Electrical contractors run power along factory ceilings in busbar trunking, and the run has to turn corners. They need a factory-built 90-degree horizontal elbow that takes three phases, neutral and earth from one straight length to the next. It hangs on M10 rods or rests flat on hangers, and two people fit it overhead. A failed elbow is replaced whole. We need 2,000 a year.

The neighbours fix these sizes:
- Straight lengths: housing 140 mm wide and 120 mm high.
- Joint pack: from the inside of the turn outward it takes earth, L1, L2, L3 and neutral as upright blades 60 mm high. Phases and neutral are 5 mm thick at 18 mm pitch, with L2 1.5 mm inside the centre line. Earth is 3 mm thick, 13 mm clear of L1. Blades reach 104 mm past the housing, the last 53 mm bare.
- Sides of the joint: closed by the elbow with earthed walls 92 mm apart inside, 116 mm high, reaching 106 mm past the housing.
- Joint covers: two M6 threads above and two below at each end, 112 mm apart, 14 mm back from the housing's end.

| Target | Limit |
|---|---|
| Full load | 1000 A continuous, 380 V, 50 Hz, air at 35 °C |
| Phase resistance at 20 °C | at most 65 µΩ/m |
| Short circuit (IEC 61439-6) | 50 kA for 1 s from cold, 105 kA peak, as the rest of the run; earth path 60% of this |
| Bare live parts to other metal | 8 mm through air, 14 mm along surfaces |
| Protection, joints closed | IP65 |
| Crossing of centre lines to furthest end | at most 420 mm |
| Mass | at most 17 kg |
| Push on any projecting end before joining | 150 N sideways, no lasting bend |
| Angle between legs | 90 ± 0.5° |

# The design

## What the fault and the fitter ask

Two loads size this elbow. The first is the short circuit. Upright bars close together act as flat sheets, so the force between them is µ0·i²/2h. At 105 kA peak, a fault between two phases carries 0.87 × 105 = 91 kA, which gives about 90 N per mm of length on bars 60 mm high. A three-phase fault peaks at 105 kA in one bar, but the field weakens toward the edges of real bars, so it spreads them no harder.

On each side of a 263 mm leg that is 24 kN. The second load is the fitter's 150 N on the thin parts that stick out before the joint is made.

## Bars pressed together or spaced in air

The blades enter the joint at 18 mm pitch. Keeping that pitch round the corner would avoid the offset bends, but a free bar over one leg would see 45 × 263² / 12 / 250 = 1,040 MPa, even if the wider gap halves the force. Copper yields near 200. It would need insulating supports along each leg, and its heat would have to cross air.

I press the bars into one solid stack, 28 mm wide, between two aluminium channels. Each bar supports the next, and heat passes through thin film into the housing.

## Copper through the corner

The phases and neutral are copper, 5 x 60 mm throughout. With edges rounded by 1 mm the section is 299 mm², so resistance is 0.0172 / 299 = 58 µΩ/m. Aluminium of that size gives about 95 and fails.

Each conductor is one bent bar, with no joint at the corner. All five turn on the same 5 mm inside radius. Nested bars then part by up to 2.5 mm at the corner, which leaves room for film that puckers there.

Beyond the housing the bars fan out to the joint pitch. Neutral moves 24 mm sideways. L1 and L3 move 18 − 6 = 12 mm at 23°; at that angle neutral would need 57 mm, and only 44 mm lies between its first bend and the bare tip. It slopes at 40°, and earth at 45°.

Each phase bar and the neutral wears two layers of 0.25 mm polyester sleeve, unbroken from tip to tip. That puts 1 mm of film between neighbours. A further 0.5 mm liner separates the live bars from earth on each side.

## A mitred housing of extruded profiles

A housing swept round the corner would avoid welds. Bending a 140 mm wide profile on its edge needs a generous radius; 2.5 widths is already 350 mm, while the 420 mm limit less the 106 mm joint leaves 314. I mitre and weld instead, with legs of 263 mm.

The profiles are 6063-T6 aluminium. They total about 4.2 kg; steel of the same size would add 8 kg and break the mass limit.

The channels' webs take the spreading force. Treated as a strip supported at the flanges, a 6 mm web sees 90 × 58 / 8 / 6 = 109 MPa, against a yield near 170 away from the welds. A 4 mm web would see 245.

Flanges 4 mm thick pass the force to the covers through four rivets per channel leg, 6 kN each. That is 205 MPa in shear and 6,000 / (6.1 × 4) = 246 MPa in bearing on the cover's floor. Screws in clearance holes could slip before they carried this load, so I use solid rivets that swell to fill their holes.

The covers' rims stand 2 mm clear of the flanges. The stack, not the covers, therefore sets where the channels sit.

## Keeping water out

Inside the housing only the stack needs to be dry. A sealant bead runs in a groove above and below each web, 18 mm from the centre line. Rivets, hanger holes and block bolts all lie outside it. The mitres are welded, and milled flush where the beads cross.

Sealant fills each mouth round the bars. It also fills the 2 mm between the webs' ends and the joint plates. The earth studs do pass through a web, so their nuts are capped with sealant.

## Earth

The earth bar is bare tinned copper of a hard temper, 3 x 60 mm, lying against the inner channel. Two M6 studs in each leg clamp it there. Conical washers keep the contacts pressed as the metal warms and cools.

## The ends that the joint needs

The joint covers seat 25 mm above the housing covers' floor. A die-cast block in each tray end supplies that seat and the M6 threads.

The joint's side walls are bent plates of 2.5 mm aluminium 5083, bolted to the blocks. A push of 150 N gives 150 × 105 / 106 = 148 MPa across the bolt holes, against a yield near 215. A 1.5 mm plate would see 412.

## Making 2,000 a year

Covers and channels are extruded, sawn at 45°, welded in one square jig and powder-coated outside. Bars are cut, bent flatwise and tinned, so inside radii are at least one thickness. The blocks and plates come to 8,000 each, enough for a casting die and a blanking die; one block and one plate serve every position. Liners and pads are die-cut.

Sleeves, tape, bolts, rivets, studs, washers and nuts are bought.

## Order of assembly

1. Weld the covers and channels in the jig, away from any film, and mill the seats flush. Powder-coat them outside, with masks on the seats and wherever a block bolt's head or an earth washer will bear, so that the bolts earth the blocks, and through them the joint plates.
2. Bend and tin the bars; sleeve and tape the live ones; stick the foam pads on L1 and neutral.
3. Clinch the studs into the earth bar through the inner channel and tighten the nuts.
4. Nest the liner, L1, L2, L3, neutral, the second liner and the outer channel.
5. Press the stack in a jig, add the edge liners and sealant, lay on the covers, drill through and rivet.
6. Bolt on the blocks and the joint plates, then fill the mouths.
7. Test insulation, phase order and earth continuity.

## Check against the brief

- **Full load: to be tested.** Loss is 3 × 1000² × 42 µΩ = 126 W cold, about 175 W hot with skin effect. I estimate bars 70 K above the air even in a bare housing, so 105 °C against the film's 130. Bare aluminium radiates little heat, so such a housing may run 50 K warm, and at 85 °C it can burn a hand. IEC 61439-1 allows 40 K on metal within reach but not handled in service, and there a bare housing would shed about a quarter less, 44 W too little. The powder coating makes up for that: it radiates about 0.27 m² × 0.8 × 320 W/m² = 69 W more. The heating test must show that the housing keeps within the 40 K.
- **Resistance: met,** 58 µΩ/m against 65.
- **Short circuit: to be worked out at the mitres, then tested.** At 167 A/mm² the phase and earth bars reach about 205 °C in 1 s from 20 °C. From full load they bear only 0.6 s, which takes them to about 237, close to the film's 255; the buyer has yet to confirm that the run's breakers clear a fault within that time. Stress at the stud holes, and rivet bearing, have little margin; only a type test settles them. Beside the welds the sum predicts yielding: welding softens 6063-T6 to about 65 MPa, and the web sees 109. Before release the stress at the mitres must be worked out in full, and the webs thickened or stiffened there unless it proves lower. The rivets also need a specified shear strength, above their 205 MPa.
- **Air gap: to be tested.** Neutral stands 9 mm from the joint plate. Play in the plates' and the blocks' bolt holes can take 0.5 mm each, which leaves 8 and nothing for a bend that is too tight, so the gap is gauged as the plates are bolted on.
- **Surface path: met,** over 25 mm against 14, from L1's bare tip to where the earth bar touches its pad.
- **IP65: to be tested** on a joined run.
- **Reach: met,** 263 + 106 = 369 mm against 420.
- **Mass: met,** 14.7 kg against 17, or about 7.4 kg for each of the two fitters.
- **Hanging: met.** M10 rods pass through two 12 mm holes in each leg and carry on average 14.7 × 9.81 / 4 = 36 N apiece; the lower covers' lips rest flat on hangers.
- **Push of 150 N: to be tested at the earth tip.** Plates (148 MPa) and phase bars (62 MPa) bear it. The earth tip sees 150 × 104 / 90 = 173 MPa, too near the yield of the phase bars' half-hard copper, in which I would count on only 100 N there. The joint's 3 mm blade sets that thickness; the plate 8 mm away partly shields it. The earth bar therefore has a harder temper, yielding at 250 MPa or more, which gives 250 / 173 = 1.4 in hand, as on the plates. Its 5 mm bends still need a trial for cracks.
- **Angle: to be tested** on welded housings; the jig sets it.
- **Neighbours' sizes: met,** housing 140 x 120 mm; blades 60 mm high at 18 mm pitch, L2 1.5 mm inside the centre line, earth 13 mm clear of L1, reaching 104 mm with the last 53 bare; plates 92 mm apart inside, 116 mm high, reaching 106 mm; threads 112 mm apart, 14 mm back.

design.py (build123d, millimetres) builds the pieces and their assembly, and ends with product, the parts list, where each made piece names the folder of its shop programs. Its other words: joins: how the copies of a body hold; order: each copy with the way it comes from, and how far; set: formed after fitting; part_of: the larger machine; in_place: wound, tied or threaded where it sits; yearly: how many are made in a year; spec: the ratings, loads, sizes and flows of such a product.

FILE: design.py
"""Sandwich busway, 90 degree horizontal elbow: 1000 A, 380 V, three phases, neutral and earth."""
from math import radians, tan

from build123d import *


# The centre lines cross at the origin. The left leg runs along -x, with +y toward the outside of the turn;
# the right leg is the left one turned over about the mitre.
# The underside repeats the top, with its blocks, rivets and welds

# Conductors
BAR_H, BAR_T, PE_T = 60, 5, 3
BAR_EDGE = 1  # edges rounded so that they don't cut the film
LEAD_IN, LEAD_ANGLE = 0.8, 30  # bevel on both faces of each tip
FAN_R = 10  # centre-line radius of the offset bends
CORNER_R = 5  # inside every bar, so that the bars part in the corner and leave room for puckered film
TIP, TIP_PITCH, BARE = 367, 18, 53
FAN = {"PE": (274, 45), "L1": (275, 23), "L3": (275, 23), "N": (270, 40)}  # first knee and slope; L2 runs straight

# Insulation
FILM = 0.5  # two layers of 0.25 polyester, class B, unbroken from tip to tip
LINER_T, LINER_END = 0.5, 266  # beside the outer bars
EDGE_LINER_T, EDGE_LINER_W = 0.25, 27  # over and under the stack
WRAP_T, WRAP_L = 0.5, {"L1": 36, "L2": 34, "L3": 36, "N": 46}  # tape over the sleeves, only where the bars have parted
PAD_L, PAD_T, PAD_AT = 23, 5, 20  # PAD_AT: the pad's middle, along the slope from the first knee

PHASES = ["L1", "L2", "L3", "N"]
THICK = {"PE": PE_T, **dict.fromkeys(PHASES, BAR_T)}
PITCH = BAR_T + 2 * FILM
STACK_W = PE_T + 2 * LINER_T + len(PHASES) * PITCH
STACK_H = BAR_H + 2 * FILM
STACK_Y = {"PE": (PE_T - STACK_W) / 2, "inner": PE_T + (LINER_T - STACK_W) / 2, "outer": (STACK_W - LINER_T) / 2,
           **{name: PE_T + LINER_T + (i + 0.5) * PITCH - STACK_W / 2 for i, name in enumerate(PHASES)}}
TURN_R = {"inner": CORNER_R + PE_T + LINER_T / 2, "outer": CORNER_R + BAR_T + FILM + LINER_T / 2,
          **{name: CORNER_R + thick / 2 for name, thick in THICK.items()}}
TIP_Y = {name: STACK_Y["L2"] + (i - 1) * TIP_PITCH for i, name in enumerate(PHASES)}
TIP_Y["PE"] = TIP_Y["L1"] - TIP_PITCH + (BAR_T - PE_T) / 2  # the same gap as between phases

# Housing
WIDTH, HEIGHT, LEG = 140, 120, 263
ROOM_H = STACK_H + 2 * EDGE_LINER_T + 0.5  # the covers seat on the flanges, never on the film
COVER_H = (HEIGHT - ROOM_H) / 2
LIP_T = 3.5
COVER_T = 4  # the floor, in which the rivets bear
WEB_T, FLANGE_T, ROOT_R = 6, 4, 4  # side channels, sized for a fault that spreads the stack
RIM_T, RIM_PLAY = 1.5, 2  # the rims only hide the seam: the stack sets the channels, and rivets hold them there
FLANGE_W = (WIDTH - STACK_W) / 2 - RIM_T - RIM_PLAY
EDGE_R = 0.5
NOSE_R = 6  # the inner channel's corner, clear of the earth bar's bend
GROOVE_W, GROOVE_H, GROOVE_AT = 3, 1.5, 4  # a bead of sealant in each seam, over the web
BED_T = 2  # the channels end so far behind the joint plates, and sealant fills the gap
CHANNEL_END = LEG - BED_T
MOUTH_H = 76  # sealant round the stack, from block to block between the joint plates
HANGER_D, HANGER_X, HANGER_Y = 12, 200, 53.5  # for M10 hanger rods
RIVET_Y = 32
RIVET_X = {"A": (74, 53), "B": (92, 33)}  # inner and outer rivet at the mitre, in each hand of cover
RIVET_END_X = (196, 201)
BEAD_W, BEAD_H = 13, 2.5  # the bead runs well past both seals; beyond its end the mitre only drains the tray
POOL_H, POOL_D, POOLS = 3.5, (18, 14, 14), (-84, 15, 72)  # where the welder starts and stops, along the mitre
TACK_R, TACK_DOWN = 5, 8

# End blocks
BLOCK_L, BLOCK_W, BLOCK_H = 132, 28, COVER_H - COVER_T
BLOCK_WALL, BLOCK_END, BLOCK_FLOOR, RIB_T = 2.2, 8, 3, 2.2
DRAFT_OUT, DRAFT_IN, BLOCK_R = 1, 2, 1
BLOCK_X = LEG - BLOCK_W / 2
BOSS_D, BOSS_Y = 14, 56  # upright bosses: M6 (ISO 261) for the block's bolts and the joint cover's
LUG_D, LUG_Y, LUG_Z = 13, 31, 15  # lying bosses for the joint plates
LUG_TAP, LUG_DRILL = 15.5, 17.5  # blind, so that no water passes into the joint
DIMPLE_D, DIMPLE_DEPTH = 7, 6  # cored in the back of each lying boss
RELIEF_L, RELIEF_W, RELIEF_H, RELIEF_DRAFT = 21, 8, 8.5, 4  # cored from below under each lying boss
RECESS_L, RECESS_DEPTH, RECESS_H = 23, 4, 22.5  # in each end, behind the cover's lip

# Joint plates
PLATE_L, PLATE_H, PLATE_T = 106, 116, 2.5
PLATE_SPAN, PLATE_FLANGE, PLATE_CORNER, PLATE_BEND_R = 97, 32, 6, 3  # the blade stands clear of the bare neutral; the flange laps the end of the channel's web
PLATE_HOLE_Y, PLATE_HOLE_Z = PLATE_SPAN / 2 - LUG_Y, ROOM_H / 2 + COVER_T + LUG_Z

# Fasteners
BOLT_D, BOLT_PITCH, BOLT_AF, BOLT_HEAD, BOLT_FLANGE_D, BOLT_FLANGE_T = 6, 1, 10, 6.6, 14.2, 1.1
BOLT_L = {"Block": 20, "Plate": 12}
BOLT_HOLE = 7  # ISO 273, coarse
RIVET_HOLE, RIVET_HEAD_D, RIVET_HEAD_H = 6.1, 10.5, 3.6  # DIN 660; the round head lies inside the channel
RIVET_TAIL_D, RIVET_TAIL_H = 8.5, 1.8
GRIP = COVER_T + FLANGE_T
STUD_L, STUD_X = 25, (140, 225)  # two flush studs in each leg clamp the earth bar to the inner channel
ANVIL_HOLE = 13  # in the web: the press's anvil, 12 across, passes it and backs the copper while a stud is clinched
WASHER_BORE, WASHER_D, WASHER_T = 6.6, 22, 2  # ISO 7094, bridges the anvil's hole
CONE_BORE, CONE_D, CONE_T, CONE_LAND = 6.4, 14, 1.5, 0.5  # DIN 6796
CONE_FREE, CONE_H = 2, 1.75  # pressed to about 4 kN by 5 N m
NUT_H = 5.2  # ISO 4032, all metal

FLIP = Location((0, 0, 0), (1, 1, 0), 180)
LEGS = [Location(), FLIP]
MITRE = Plane((0, 0, 0), z_dir=(-1, 1, 0))


def rivet_places(hand):
    return [(-x, y) for pair in (RIVET_X[hand], RIVET_END_X) for x, y in zip(pair, (-RIVET_Y, RIVET_Y))]


def seam_holes(hand):
    """Diameter: places of the holes through a cover and the flanges under it, on the left leg."""
    return {RIVET_HOLE: rivet_places(hand),
            HANGER_D: [(-HANGER_X, y) for y in (-HANGER_Y, HANGER_Y)],
            BOLT_HOLE: [(-BLOCK_X, y) for y in (-BOSS_Y, BOSS_Y)]}


def cover_section():
    with BuildSketch() as section:
        Rectangle(WIDTH, COVER_H, align=(Align.CENTER, Align.MIN))
        with Locations((0, COVER_T)):
            Rectangle(WIDTH - 2 * LIP_T, COVER_H, align=(Align.CENTER, Align.MIN), mode=Mode.SUBTRACT)
        with GridLocations(WIDTH - RIM_T, 0, 2, 1):
            Rectangle(RIM_T, FLANGE_T, align=(Align.CENTER, Align.MAX))
        fillet(section.vertices(), EDGE_R)
    return section.sketch


def cover(hand, side):
    """Half a cover, lips up; side is +1 if its long edge lies at +y."""
    with BuildPart() as part:
        with BuildSketch(Plane.YZ.offset(-LEG)):
            add(cover_section())
        extrude(amount=LEG + WIDTH)
        split(bisect_by=Plane((0, 0, 0), z_dir=(-1, side, 0)))
        for d, places in seam_holes(hand).items():
            with Locations([(x, side * y) for x, y in places]):
                Hole(d / 2)
    return part.part


def make_cover_a():
    return cover("A", 1)


def make_cover_b():
    return cover("B", -1)


def channel_section(side):
    with BuildSketch() as section:
        with Locations(Rot(Z=90 - 90 * side) * Pos(STACK_W / 2, 0)):
            Rectangle(FLANGE_W, ROOM_H, align=(Align.MIN, Align.CENTER))
            with Locations((WEB_T, 0)):
                RectangleRounded(FLANGE_W, ROOM_H - 2 * FLANGE_T, ROOT_R, align=(Align.MIN, Align.CENTER), mode=Mode.SUBTRACT)
            with Locations((GROOVE_AT, ROOM_H / 2), (GROOVE_AT, -ROOM_H / 2)):
                RectangleRounded(GROOVE_W, 2 * GROOVE_H, EDGE_R, mode=Mode.SUBTRACT)
        across = section.vertices().group_by(Axis.X)
        fillet(across[0] + across[-1], EDGE_R)
    return section.sketch


def channel(side):
    """Half a side channel, its web against the stack; side is +1 outside the turn."""
    with BuildPart() as part:
        with BuildSketch(Plane.YZ.offset(-CHANNEL_END)):
            add(channel_section(side))
        extrude(amount=LEG + WIDTH)
        split(bisect_by=MITRE)
        for hand, z in (("A", ROOM_H / 2), ("B", -ROOM_H / 2)):
            for d, places in seam_holes(hand).items():
                with Locations([(x, y, z) for x, y in places if y * side > 0]):
                    Cylinder(d / 2, 2 * GRIP, mode=Mode.SUBTRACT)
    return part.part


def make_outer_channel():
    return channel(1)


def make_inner_channel():
    with BuildPart() as part:
        add(channel(-1))
        with BuildSketch(), Locations((-STACK_W / 2 - NOSE_R, -STACK_W / 2 - NOSE_R)):
            Rectangle(NOSE_R, NOSE_R, align=Align.MIN)
            Circle(NOSE_R, mode=Mode.SUBTRACT)
        extrude(amount=ROOM_H, both=True, mode=Mode.SUBTRACT)
        with Locations(stud_places(LEGS[:1])):
            Hole(ANVIL_HOLE / 2)
    return part.part


def elbow(y, width):
    """The corners of a strip that runs through the housing at y, from one end of the channels to the other."""
    inner, outer = y - width / 2, y + width / 2
    return [(-CHANNEL_END, inner), (inner, inner), (inner, -CHANNEL_END), (outer, -CHANNEL_END), (outer, outer), (-CHANNEL_END, outer)]


def make_seal(side):
    """One bead from mouth to mouth, as cured between its groove and the cover."""
    with BuildPart() as part:
        with BuildSketch():
            Polygon(*elbow(side * (STACK_W / 2 + GROOVE_AT), GROOVE_W), align=None)
        extrude(amount=-GROOVE_H)
        fillet([edge for edge in part.edges().group_by(Axis.Z)[0] if edge.length > 2 * GROOVE_W], EDGE_R)
    return part.part


def make_edge_liner():
    with BuildPart() as part:
        with BuildSketch():
            Polygon(*elbow(0, EDGE_LINER_W), align=None)
        extrude(amount=EDGE_LINER_T)
    return part.part


def centre_line(name, end):
    """The line of a layer of the stack, from x = -end round the corner to y = -end."""
    y = STACK_Y[name]
    leg = [(-end, y)]
    if name in FAN:
        knee, slope = FAN[name]
        run = abs(TIP_Y[name] - y) / tan(radians(slope))
        leg = [(-end, TIP_Y[name]), (-knee - run, TIP_Y[name]), (-knee, y)]
    knees = [FAN_R] * (len(leg) - 1)
    with BuildLine() as line:
        FilletPolyline(*leg, (y, y), *[(b, a) for a, b in reversed(leg)], radius=[*knees, TURN_R[name], *knees])
    return line.wire()


def across(path):
    return Plane(path @ 0, x_dir=(0, 0, 1), z_dir=path % 0)


def stud_places(legs=LEGS):
    """On the earth bar's face toward L1, pointing at the inner channel."""
    return [leg * Pos(-x, STACK_Y["PE"] + PE_T / 2) * Rot(X=90) for leg in legs for x in STUD_X]


def make_bar(name):
    path = centre_line(name, TIP)
    with BuildPart() as part:
        with BuildSketch(across(path)):
            RectangleRounded(BAR_H, THICK[name], BAR_EDGE)
        sweep(path=path)
        face, run = THICK[name] / 2, LEAD_IN / tan(radians(LEAD_ANGLE))
        with BuildSketch(*[leg * Pos(-TIP, TIP_Y[name]) for leg in LEGS]):
            Polygon((0, face - LEAD_IN), (2 * run, face + LEAD_IN), (0, face + LEAD_IN), align=None)
            mirror(about=Plane.XZ)
        extrude(amount=BAR_H, both=True, mode=Mode.SUBTRACT)
        if name == "PE":
            with Locations(stud_places()):
                Hole(BOLT_D / 2, PE_T)
    return part.part


def film_outline(build):
    """A phase bar's section with so much film on it."""
    with BuildSketch() as section:
        RectangleRounded(BAR_T + 2 * build, BAR_H + 2 * build, BAR_EDGE + build)
    return section.sketch


def skin(path, inside, outside):
    """Insulation round a phase bar, between two builds."""
    with BuildPart() as part:
        with BuildSketch(across(path)):
            add(film_outline(outside), rotation=90)
            add(film_outline(inside), rotation=90, mode=Mode.SUBTRACT)
        sweep(path=path)
    return part.part


def make_sleeve(name):
    return skin(centre_line(name, TIP - BARE), 0, FILM)


def make_end_wrap(name):
    path = centre_line(name, TIP - BARE)
    return skin(path.trim(0, WRAP_L[name] / path.length), FILM, FILM + WRAP_T)


def make_liner(name):
    path = centre_line(name, LINER_END)
    with BuildPart() as part:
        with BuildSketch(across(path)):
            Rectangle(STACK_H, LINER_T)
        sweep(path=path)
    return part.part


def make_mouth_seal():
    """A collar between the joint plates' flanges, which runs on behind them over the ends of the webs."""
    with BuildPart() as part:
        Box(PLATE_T, PLATE_SPAN - 2 * PLATE_FLANGE, MOUTH_H, align=(Align.MAX, Align.CENTER, Align.CENTER))
        Box(BED_T, STACK_W + 2 * WEB_T, ROOM_H, align=(Align.MIN, Align.CENTER, Align.CENTER))
        with BuildSketch(Plane.YZ):
            with Locations([(STACK_Y[name], 0) for name in PHASES]):
                add(film_outline(FILM))
            with Locations([(STACK_Y[name], 0) for name in ("inner", "outer")]):
                Rectangle(LINER_T, STACK_H)
            with Locations((STACK_Y["PE"], 0)):
                RectangleRounded(PE_T, BAR_H, BAR_EDGE)
        extrude(amount=PLATE_T + BED_T, both=True, mode=Mode.SUBTRACT)
    return part.part


def make_pad():
    with BuildPart() as part:
        Box(PAD_L, BAR_H, PAD_T, align=(Align.CENTER, Align.CENTER, Align.MIN))
    return part.part


def lug_section():
    """A lying boss, carried down to the floor, with its rib on top."""
    with BuildSketch() as section:
        with BuildLine():
            crown = CenterArc((0, 0), LUG_D / 2, DRAFT_IN, 180 - 2 * DRAFT_IN)
            right = PolarLine(crown @ 0, LUG_Z, DRAFT_IN - 90)
            left = PolarLine(crown @ 1, LUG_Z, -DRAFT_IN - 90)
            Line(left @ 1, right @ 1)
        make_face()
        with Locations(Pos(0, BLOCK_H - LUG_Z)):
            foot = RIB_T + 2 * (BLOCK_H - LUG_Z) * tan(radians(DRAFT_IN))
            Trapezoid(foot, BLOCK_H - LUG_Z, 90 - DRAFT_IN, align=(Align.CENTER, Align.MAX))
    return section.sketch


def block_pockets():
    """The room that the die's core leaves in an end block."""
    with BuildPart() as core:
        with BuildSketch(Plane.XY.offset(BLOCK_H)):
            Rectangle(BLOCK_W - 2 * BLOCK_WALL, BLOCK_L - 2 * BLOCK_END)
            with GridLocations(0, 2 * BOSS_Y, 1, 2):
                Circle(BOSS_D / 2, mode=Mode.SUBTRACT)
        extrude(amount=BLOCK_FLOOR - BLOCK_H)
        draft(core.faces().filter_by(Plane.XY, reverse=True), Plane.XY.offset(BLOCK_H), -DRAFT_IN)
        with BuildSketch(Plane.YZ), Locations((-LUG_Y, LUG_Z), (LUG_Y, LUG_Z)):
            add(lug_section())
        extrude(amount=BLOCK_W, both=True, mode=Mode.SUBTRACT)
    return [pocket.fillet(BLOCK_R, pocket.edges().filter_by_position(Axis.Z, 0, BLOCK_H - BLOCK_R)) for pocket in core.solids()]


def block_casting():
    """The end block before drilling. Slides form its long faces square, for the joint plates."""
    with BuildPart() as part:
        Box(BLOCK_W, BLOCK_L, BLOCK_H, align=(Align.CENTER, Align.CENTER, Align.MIN))
        draft(part.faces().filter_by(Plane.XZ), Plane.XY.offset(BLOCK_H), -DRAFT_OUT)
        add(block_pockets(), mode=Mode.SUBTRACT)
        with BuildSketch(), GridLocations(0, 2 * LUG_Y, 1, 2):
            RectangleRounded(RELIEF_L, RELIEF_W, 2 * BLOCK_R)
        extrude(amount=RELIEF_H, taper=RELIEF_DRAFT, mode=Mode.SUBTRACT)
        fillet(part.edges(Select.LAST).group_by(Axis.Z)[-1], BLOCK_R)
        with BuildSketch(), GridLocations(0, BLOCK_L, 1, 2):
            RectangleRounded(RECESS_L, 2 * RECESS_DEPTH, 2 * BLOCK_R)
        extrude(amount=RECESS_H, taper=DRAFT_IN, mode=Mode.SUBTRACT)
        fillet([edge for edge in part.edges(Select.LAST).group_by(Axis.Z)[-1] if edge.is_interior], BLOCK_R)
        with BuildSketch(Plane.YZ.offset(BLOCK_W / 2)), Locations((-LUG_Y, LUG_Z), (LUG_Y, LUG_Z)):
            Circle(DIMPLE_D / 2)
        extrude(amount=-DIMPLE_DEPTH, taper=RELIEF_DRAFT, mode=Mode.SUBTRACT)
    return part.part


def make_end_block():
    with BuildPart() as part:
        add(block_casting())
        with GridLocations(0, 2 * BOSS_Y, 1, 2):
            Hole(BOLT_D / 2)
        with Locations([Pos(-BLOCK_W / 2, y, LUG_Z) * Rot(Y=-90) for y in (-LUG_Y, LUG_Y)]):
            CounterBoreHole((BOLT_D - BOLT_PITCH) / 2, BOLT_D / 2, LUG_TAP, LUG_DRILL)
    return part.part


def make_joint_plate():
    """The heel lies on the z axis; the blade points to -x and the flange to -y."""
    with BuildPart() as part:
        with BuildSketch() as section:
            Rectangle(PLATE_L, PLATE_T, align=Align.MAX)
            Rectangle(PLATE_T, PLATE_FLANGE, align=Align.MAX)
            heel, root = section.vertices().sort_by_distance((0, 0))[:2]
            fillet(root, PLATE_BEND_R)
            fillet(section.vertices().sort_by_distance(heel)[0], PLATE_BEND_R + PLATE_T)
        extrude(amount=PLATE_H / 2, both=True)
        fillet(part.edges().filter_by(Axis.Y).group_by(Axis.X)[0], PLATE_CORNER)
        fillet(part.edges().filter_by(Axis.X).group_by(Axis.Y)[0], PLATE_T / 2)
        with Locations(Plane.YZ), Locations((-PLATE_HOLE_Y, 0)), GridLocations(0, 2 * PLATE_HOLE_Z, 1, 2):
            Hole(BOLT_HOLE / 2)
    return part.part


def dome(d, h):
    """The radius of a spherical cap."""
    return (d**2 / 4 + h**2) / (2 * h)


def make_weld_bead():
    with BuildPart() as part:
        with BuildSketch(Plane.YZ.offset(POOLS[0])):
            with BuildLine():
                crown = ThreePointArc((-BEAD_W / 2, 0), (0, BEAD_H), (BEAD_W / 2, 0))
                Line(crown @ 0, crown @ 1)
            make_face()
        extrude(amount=POOLS[-1] - POOLS[0])
        for x, d in zip(POOLS, POOL_D):
            with Locations((x, 0, POOL_H - dome(d, POOL_H))):
                Sphere(dome(d, POOL_H), rotation=(0, 0, 90))
        split(bisect_by=Plane.XY)
    return part.part


def make_tack_weld():
    with BuildPart() as part:
        Sphere(TACK_R, arc_size3=90, rotation=(0, 0, 180), align=None)
    return part.part


def make_bolt(place):  # without the locking teeth under its flange
    up, down = (Align.CENTER, Align.CENTER, Align.MIN), (Align.CENTER, Align.CENTER, Align.MAX)
    with BuildPart() as part:
        with BuildSketch():
            RegularPolygon(BOLT_AF / 2, 6, major_radius=False)
        extrude(amount=BOLT_HEAD)
        Cone(BOLT_AF / 2 + 2 * BOLT_HEAD, 0.95 * BOLT_AF / 2, BOLT_HEAD, align=up, mode=Mode.INTERSECT)
        Cylinder(BOLT_FLANGE_D / 2, BOLT_FLANGE_T, align=up)
        with Locations((0, 0, BOLT_FLANGE_T)):
            Cone(BOLT_FLANGE_D / 2, BOLT_D / 2, 1.5 * BOLT_FLANGE_T, align=up)
        Cylinder(BOLT_D / 2, BOLT_L[place], align=down)
        chamfer(part.edges().group_by(Axis.Z)[0], 0.7 * BOLT_PITCH)
    return part.part


def make_rivet():
    """As set: the shank has swollen to fill its hole."""
    with BuildPart() as part:
        with Locations((0, 0, dome(RIVET_HEAD_D, RIVET_HEAD_H) - RIVET_HEAD_H - GRIP)):
            Sphere(dome(RIVET_HEAD_D, RIVET_HEAD_H))
        split(bisect_by=Plane.XY.offset(-GRIP), keep=Keep.BOTTOM)
        Cylinder(RIVET_HOLE / 2, GRIP, align=(Align.CENTER, Align.CENTER, Align.MAX))
        Cylinder(RIVET_TAIL_D / 2, RIVET_TAIL_H, align=(Align.CENTER, Align.CENTER, Align.MIN))
        fillet(part.edges().group_by(Axis.Z)[-1], EDGE_R)
    return part.part


def make_stud():  # without its head, which is pressed flush into the bar
    with BuildPart() as part:
        Cylinder(BOLT_D / 2, STUD_L, align=(Align.CENTER, Align.CENTER, Align.MIN))
        chamfer(part.edges().group_by(Axis.Z)[-1], 0.6 * BOLT_PITCH)
    return part.part


def make_washer():
    with BuildPart() as part:
        Cylinder(WASHER_D / 2, WASHER_T, align=(Align.CENTER, Align.CENTER, Align.MIN))
        Hole(WASHER_BORE / 2)
    return part.part


def make_conical_washer():
    """As tightened."""
    bore, rim = CONE_BORE / 2, CONE_D / 2
    with BuildPart() as part:
        with BuildSketch(Plane.XZ):
            Polygon((bore, CONE_H - CONE_T), (rim - CONE_LAND, 0), (rim, 0), (rim, CONE_T), (bore + CONE_LAND, CONE_H), (bore, CONE_H), align=None)
        revolve()
    return part.part


def make_nut():
    with BuildPart() as part:
        with BuildSketch():
            RegularPolygon(BOLT_AF / 2, 6, major_radius=False)
        extrude(amount=NUT_H)
        Hole(BOLT_D / 2)
    return part.part


def pad_place(name, side):
    """On the slope of an outer bar; the earth bar squeezes the root of the inner pad."""
    knee, slope = FAN[name]
    return Pos(-knee, STACK_Y[name]) * Rot(Z=-side * slope) * Pos(-PAD_AT, side * (PITCH / 2 + WRAP_T)) * Rot(X=-90 * side)


if __name__ == "__main__":
    middle = Pos(Z=HEIGHT / 2)
    both = [middle * leg for leg in LEGS]
    upper, lower = Pos(Z=ROOM_H / 2), Rot(X=180) * Pos(Z=ROOM_H / 2)
    decks = [leg * deck for leg in both for deck in (upper, lower)]
    seams = [leg * upper for leg in both]
    plates = [leg * Rot(X=turn) * Pos(-LEG, PLATE_SPAN / 2) for leg in both for turn in (0, 180)]
    rivets = [Pos(x, y, COVER_T) for x, y in rivet_places("A") + [(y, x) for x, y in rivet_places("B")]]
    studs = [middle * place for place in stud_places()]
    seats = [stud * Pos(Z=PE_T + WEB_T) for stud in studs]
    corner = Pos(WIDTH / 2 - LIP_T, WIDTH / 2 - LIP_T, COVER_H - TACK_DOWN)

    def at(places, piece):
        return [place * piece for place in places]

    assembly = Compound(children=[
        *at(seams, make_cover_a()),  # Cover A
        *at([leg * lower for leg in reversed(both)], make_cover_b()),  # Cover B
        *at([seam * Pos(Z=COVER_T) * Rot(Z=45) for seam in seams], make_weld_bead()),  # Weld bead
        *at([seam * corner for seam in seams], make_tack_weld()),  # Tack weld
        *at(both, make_inner_channel()),  # Inner channel
        *at(both, make_outer_channel()),  # Outer channel
        *at(seams, make_seal(-1)),  # Inner seal
        *at(seams, make_seal(1)),  # Outer seal
        middle * make_bar("PE"),  # Earth bar-1
        *at(studs, make_stud()),  # Earth stud
        *at(seats, make_washer()),  # Earth washer
        *at([seat * Pos(Z=WASHER_T) for seat in seats], make_conical_washer()),  # Conical washer
        *at([seat * Pos(Z=WASHER_T + CONE_H) for seat in seats], make_nut()),  # Earth nut
        middle * make_bar("L1"),  # Busbar L1-1
        middle * make_bar("L2"),  # Busbar L2-1
        middle * make_bar("L3"),  # Busbar L3-1
        middle * make_bar("N"),  # Busbar N-1
        middle * make_sleeve("L1"),  # Film sleeve L1-1
        middle * make_sleeve("L2"),  # Film sleeve L2-1
        middle * make_sleeve("L3"),  # Film sleeve L3-1
        middle * make_sleeve("N"),  # Film sleeve N-1
        *at(both, make_end_wrap("L1")),  # End wrap L1
        *at(both, make_end_wrap("L2")),  # End wrap L2
        *at(both, make_end_wrap("L3")),  # End wrap L3
        *at(both, make_end_wrap("N")),  # End wrap N
        middle * make_liner("inner"),  # Inner liner-1
        middle * make_liner("outer"),  # Outer liner-1
        *at([leg * Pos(Z=STACK_H / 2) for leg in both], make_edge_liner()),  # Edge liner
        *at([leg * pad_place(*bar) for bar in (("L1", -1), ("N", 1)) for leg in both], make_pad()),  # Filler pad
        *at([deck * Pos(-BLOCK_X, 0, COVER_T) for deck in decks], make_end_block()),  # End block
        *at(plates, make_joint_plate()),  # Joint plate
        *at([leg * Pos(X=-LEG) for leg in both], make_mouth_seal()),  # Mouth seal
        *at([seam * place for seam in seams for place in rivets], make_rivet()),  # Rivet
        *at([deck * Pos(-BLOCK_X, y, -FLANGE_T) * Rot(X=180) for deck in decks for y in (-BOSS_Y, BOSS_Y)], make_bolt("Block")),  # Block flange bolt
        *at([plate * Pos(-PLATE_T, -PLATE_HOLE_Y, z * PLATE_HOLE_Z) * Rot(0, -90, 90) for plate in plates for z in (1, -1)], make_bolt("Plate")),  # Plate flange bolt
    ])


def copies(name, *numbers):
    return [f"{name}-{n}" for n in numbers]


def wraps(name):
    return copies(f"End wrap {name}", 1, 2)


def put(names, way, travel=80):
    return {"put": names, "from": way, "travel": travel}


def from_channel(names, way, side):
    """Block bolts and rivets come in through the open side channels."""
    return {"put": names, "path": [Vector(way) * (BOLT_L["Block"] + FLANGE_T), Vector(side) * 2 * BLOCK_W]}


UP, DOWN, LEFT, RIGHT, FRONT, BACK = [0, 0, 1], [0, 0, -1], [-1, 0, 0], [1, 0, 0], [0, -1, 0], [0, 1, 0]
PADS = {"L1": [(1, FRONT), (2, LEFT)], "N": [(3, BACK), (4, RIGHT)]}
EARTHING = [put(["Earth bar-1"], UP), put(copies("Earth stud", 1, 2), BACK), put(copies("Earth stud", 3, 4), RIGHT),
            *[put(copies(piece, n, n + 1), way) for n, way in ((1, FRONT), (3, LEFT)) for piece in ("Earth washer", "Conical washer", "Earth nut")]]
RIVETING = [(1, DOWN, FRONT), (2, DOWN, BACK), (5, DOWN, LEFT), (6, DOWN, RIGHT), (9, UP, LEFT), (10, UP, RIGHT), (13, UP, FRONT), (14, UP, BACK)]
# Powder coating, on the outside only, after welding and before any film goes in; bare under the block bolts' heads and the earth washers
COAT = "#c5c7c4 paint"
MADE = [(["Cover A", "Cover B", "Inner channel", "Outer channel"], "aluminium 6063-T6", COAT),
        (["Earth bar", *[f"Busbar {name}" for name in PHASES]], "copper ETP", "tin"),  # half hard; the earth bar hard, yielding at 250 MPa or more
        (["Inner liner", "Outer liner", "Edge liner"], "polyester film", "#d8d8d0 plastic"),
        (["Filler pad"], "foam", "#c4c6c0 plastic"),  # closed-cell EPDM sponge for 130 C
        (["Inner seal", "Outer seal", "Mouth seal"], "cast polyurethane", "#b8bab6 plastic"),  # an elastic grade, about 40 Shore A
        (["End block"], "aluminium A380", "#8f8d90 paint"),
        (["Joint plate"], "aluminium 5083", "aluminium")]  # temper H32
# Both sleeves are threaded loose over the bent bar and shrunk on; they are drawn as one
SLEEVE = {"bought": "polyester heat-shrink busbar sleeve, 80 flat, class B, two of 0.25", "material": "polyester film", "finish": "#d8d8d0 plastic", "flexible": True}
# The tape is bought on the roll and wound by hand; its turns are drawn as one smooth skin
TAPE = {"bought": "polyester insulating tape 25 wide, class B, wound half-lapped to 0.5", "material": "polyester film", "finish": "#e6e4da plastic"}
FILLER = {"bought": "MIG welding wire ER5356 1.2, as laid", "material": "aluminium 5083", "finish": COAT}

product = {
    "name": "Busway horizontal elbow, 1000 A",
    "yearly": 2000,
    "part_of": "busbar trunking run",
    "pieces": {
        **{name: {"folder": name.lower().replace(" ", "_"), "material": material, "finish": finish}
           for names, material, finish in MADE for name in names},
        **{f"Film sleeve {name}": SLEEVE for name in PHASES},
        **{f"End wrap {name}": TAPE for name in PHASES},
        "Earth stud": {"bought": f"STUD M6x{STUD_L}"},
        "Earth washer": {"bought": f"extra large washer ISO 7094 M6, {WASHER_D} x {WASHER_T}, zinc steel", "material": "mild steel", "finish": "zinc steel"},
        "Conical washer": {"bought": f"conical spring washer DIN 6796 M6, {CONE_D} x {CONE_T}, free height {CONE_FREE}, zinc flake",
                           "material": "spring steel", "finish": "zinc steel"},
        "Earth nut": {"bought": "ISO4032 M6"},
        "Weld bead": FILLER,
        "Tack weld": FILLER,
        "Rivet": {"bought": "solid rivet DIN 660, 6 x 12, steel, zinc plated", "material": "zinc steel", "finish": "zinc steel", "grams": 4.1, "set": True},
        **{f"{place} flange bolt": {"bought": f"hex flange bolt M6 x {length}, serrated, class 8.8, zinc plated, DIN 6921", "material": "steel, class 8.8", "finish": "zinc steel",
                                    "threads": [{"male": True, "d": BOLT_D, "pitch": BOLT_PITCH, "from": [0, 0, -2 * BOLT_PITCH], "to": [0, 0, -length]}]}
           for place, length in BOLT_L.items()},
    },
    "joins": [
        # Blocks and plate flanges are bedded in a film of sealant, and the earth nuts and their washers are capped with it once tight; it isn't drawn
        # All four mitres are MIG-welded in one square jig. The covers' floors are welded right through on a backing bar, and the roots milled flush
        *[[f"Cover A-{n}", f"Cover B-{n}", "weld"] for n in (1, 2)],
        *[[f"{weld}-{n}", f"Cover {hand}-{n}", "weld"] for weld in ("Weld bead", "Tack weld") for hand in "AB" for n in (1, 2)],
        # The channels are welded across both seats, which are milled flush, and round their open side, where the bead isn't drawn
        *[[*copies(f"{side} channel", 1, 2), "weld"] for side in ("Inner", "Outer")],
        *[[stud, "Earth bar-1", "press"] for stud in copies("Earth stud", 1, 2, 3, 4)],  # self-clinching
        *[[f"Rivet-{4 * i + n}", f"Cover {half}", "stake"] for i, half in enumerate(("A-1", "B-1", "A-2", "B-2")) for n in (1, 2, 3, 4)],
        # The seals cure in place and bond to all that they touch; they are not squeezed
        *[[f"Mouth seal-{n}", piece, "glue"] for n in (1, 2)
          for piece in (f"Inner channel-{n}", f"Outer channel-{n}", *[f"Film sleeve {name}-1" for name in PHASES])],
        *[[f"Mouth seal-{(n + 1) // 2}", f"{piece}-{n}", "glue"] for n in (1, 2, 3, 4) for piece in ("Joint plate", "End block")],
        *[[f"{side} seal-{n}", piece, "glue"] for side in ("Inner", "Outer") for n in (1, 2)
          for piece in (*copies(f"{side} channel", 1, 2), f"Cover A-{n}", f"Cover B-{n}")],
        # Tape, pads and edge liners are self-adhesive
        *[[piece, f"Film sleeve {name}-1", "glue"] for name in PHASES for piece in wraps(name) + copies("Edge liner", 1, 2)],
        *[[pad, wrap, "glue"] for pad, wrap in zip(copies("Filler pad", 1, 2, 3, 4), wraps("L1") + wraps("N"))],
    ],
    "order": [
        *[{"group": f"{deck} cover", "steps": [{"put": [f"Cover A-{n}"]}, put([f"Cover B-{n}"], way), put([f"Tack weld-{n}", f"Weld bead-{n}"], way)]}
          for deck, n, way in (("upper", 1, UP), ("lower", 2, DOWN))],
        *[{"group": f"{side} side", "steps": [{"put": [f"{side} channel-1"]}, put([f"{side} channel-2"], FRONT), *steps]}
          for side, steps in (("Inner", EARTHING), ("Outer", []))],
        *[{"group": name, "steps": [{"put": [f"Busbar {name}-1"]}, {"put": [f"Film sleeve {name}-1"], "in_place": "threaded"},
                                    *[{"put": [wrap], "in_place": "wound"} for wrap in wraps(name)],
                                    *[put([f"Filler pad-{n}"], way, 20) for n, way in PADS.get(name, [])]]} for name in PHASES],
        {"put": ["@Inner side"]},
        *[put([layer], UP) for layer in ("Inner liner-1", "@L1", "@L2", "@L3", "@N", "Outer liner-1", "@Outer side")],
        # From here until the rivets are set, a jig presses the webs on the stack and pulls both legs square
        *[step for deck, n, way in (("upper", 1, UP), ("lower", 2, DOWN))
          for step in (put([f"Edge liner-{n}"], way), {"put": [f"Inner seal-{n}", f"Outer seal-{n}"], "in_place": "poured"}, put([f"@{deck} cover"], way))],
        # All holes in the flanges, listed with each channel, are drilled now, through the covers
        *[from_channel(copies("Rivet", n, n + 2), way, side) for n, way, side in RIVETING],
        put(copies("End block", 1, 4), UP),
        from_channel(copies("Block flange bolt", 1, 2), DOWN, LEFT),
        from_channel(copies("Block flange bolt", 7, 8), DOWN, FRONT),
        put(copies("End block", 2, 3), DOWN),
        from_channel(copies("Block flange bolt", 3, 4), UP, LEFT),
        from_channel(copies("Block flange bolt", 5, 6), UP, FRONT),
        put(copies("Joint plate", 1, 2, 3, 4), UP, HEIGHT),
        put(copies("Plate flange bolt", 1, 2, 3, 4), LEFT),
        put(copies("Plate flange bolt", 5, 6, 7, 8), FRONT),
        *[{"put": [seal], "in_place": "poured"} for seal in copies("Mouth seal", 1, 2)],
    ],
    # IP65 holds once the run's joint covers close the ends. 50 kA (30 in the earth bar) is for 1 s from cold, as IEC 61439-6 tests it,
    # and heats the bars to 205 C; from full load it is for 0.6 s, with little margin to the film's 255 C
    "spec": {"volts": 380, "amps": 1000, "hz": 50, "ka": 50, "watts_lost": 175, "cooling": "AN", "ip": 65, "grams": 14700,
             "size": [LEG + PLATE_L + WIDTH / 2, LEG + PLATE_L + WIDTH / 2, HEIGHT],
             # The peak of a 50 kA fault spreads the stack with about 90 N a mm. In truth these two loads act together for
             # milliseconds, spread over the webs of both legs, and cancel through the rivets and covers
             "loads": [{"on": "Outer channel-1", "newtons": 24000, "way": [0, 1, 0]}, {"on": "Inner channel-1", "newtons": 24000, "way": FRONT}],
             "mates": [*[[block, "M6"] for block in copies("End block", 1, 2, 3, 4)],
                       *[[f"Busbar {name}-1", "busway joint pack"] for name in PHASES], ["Earth bar-1", "busway joint pack"]]},
}
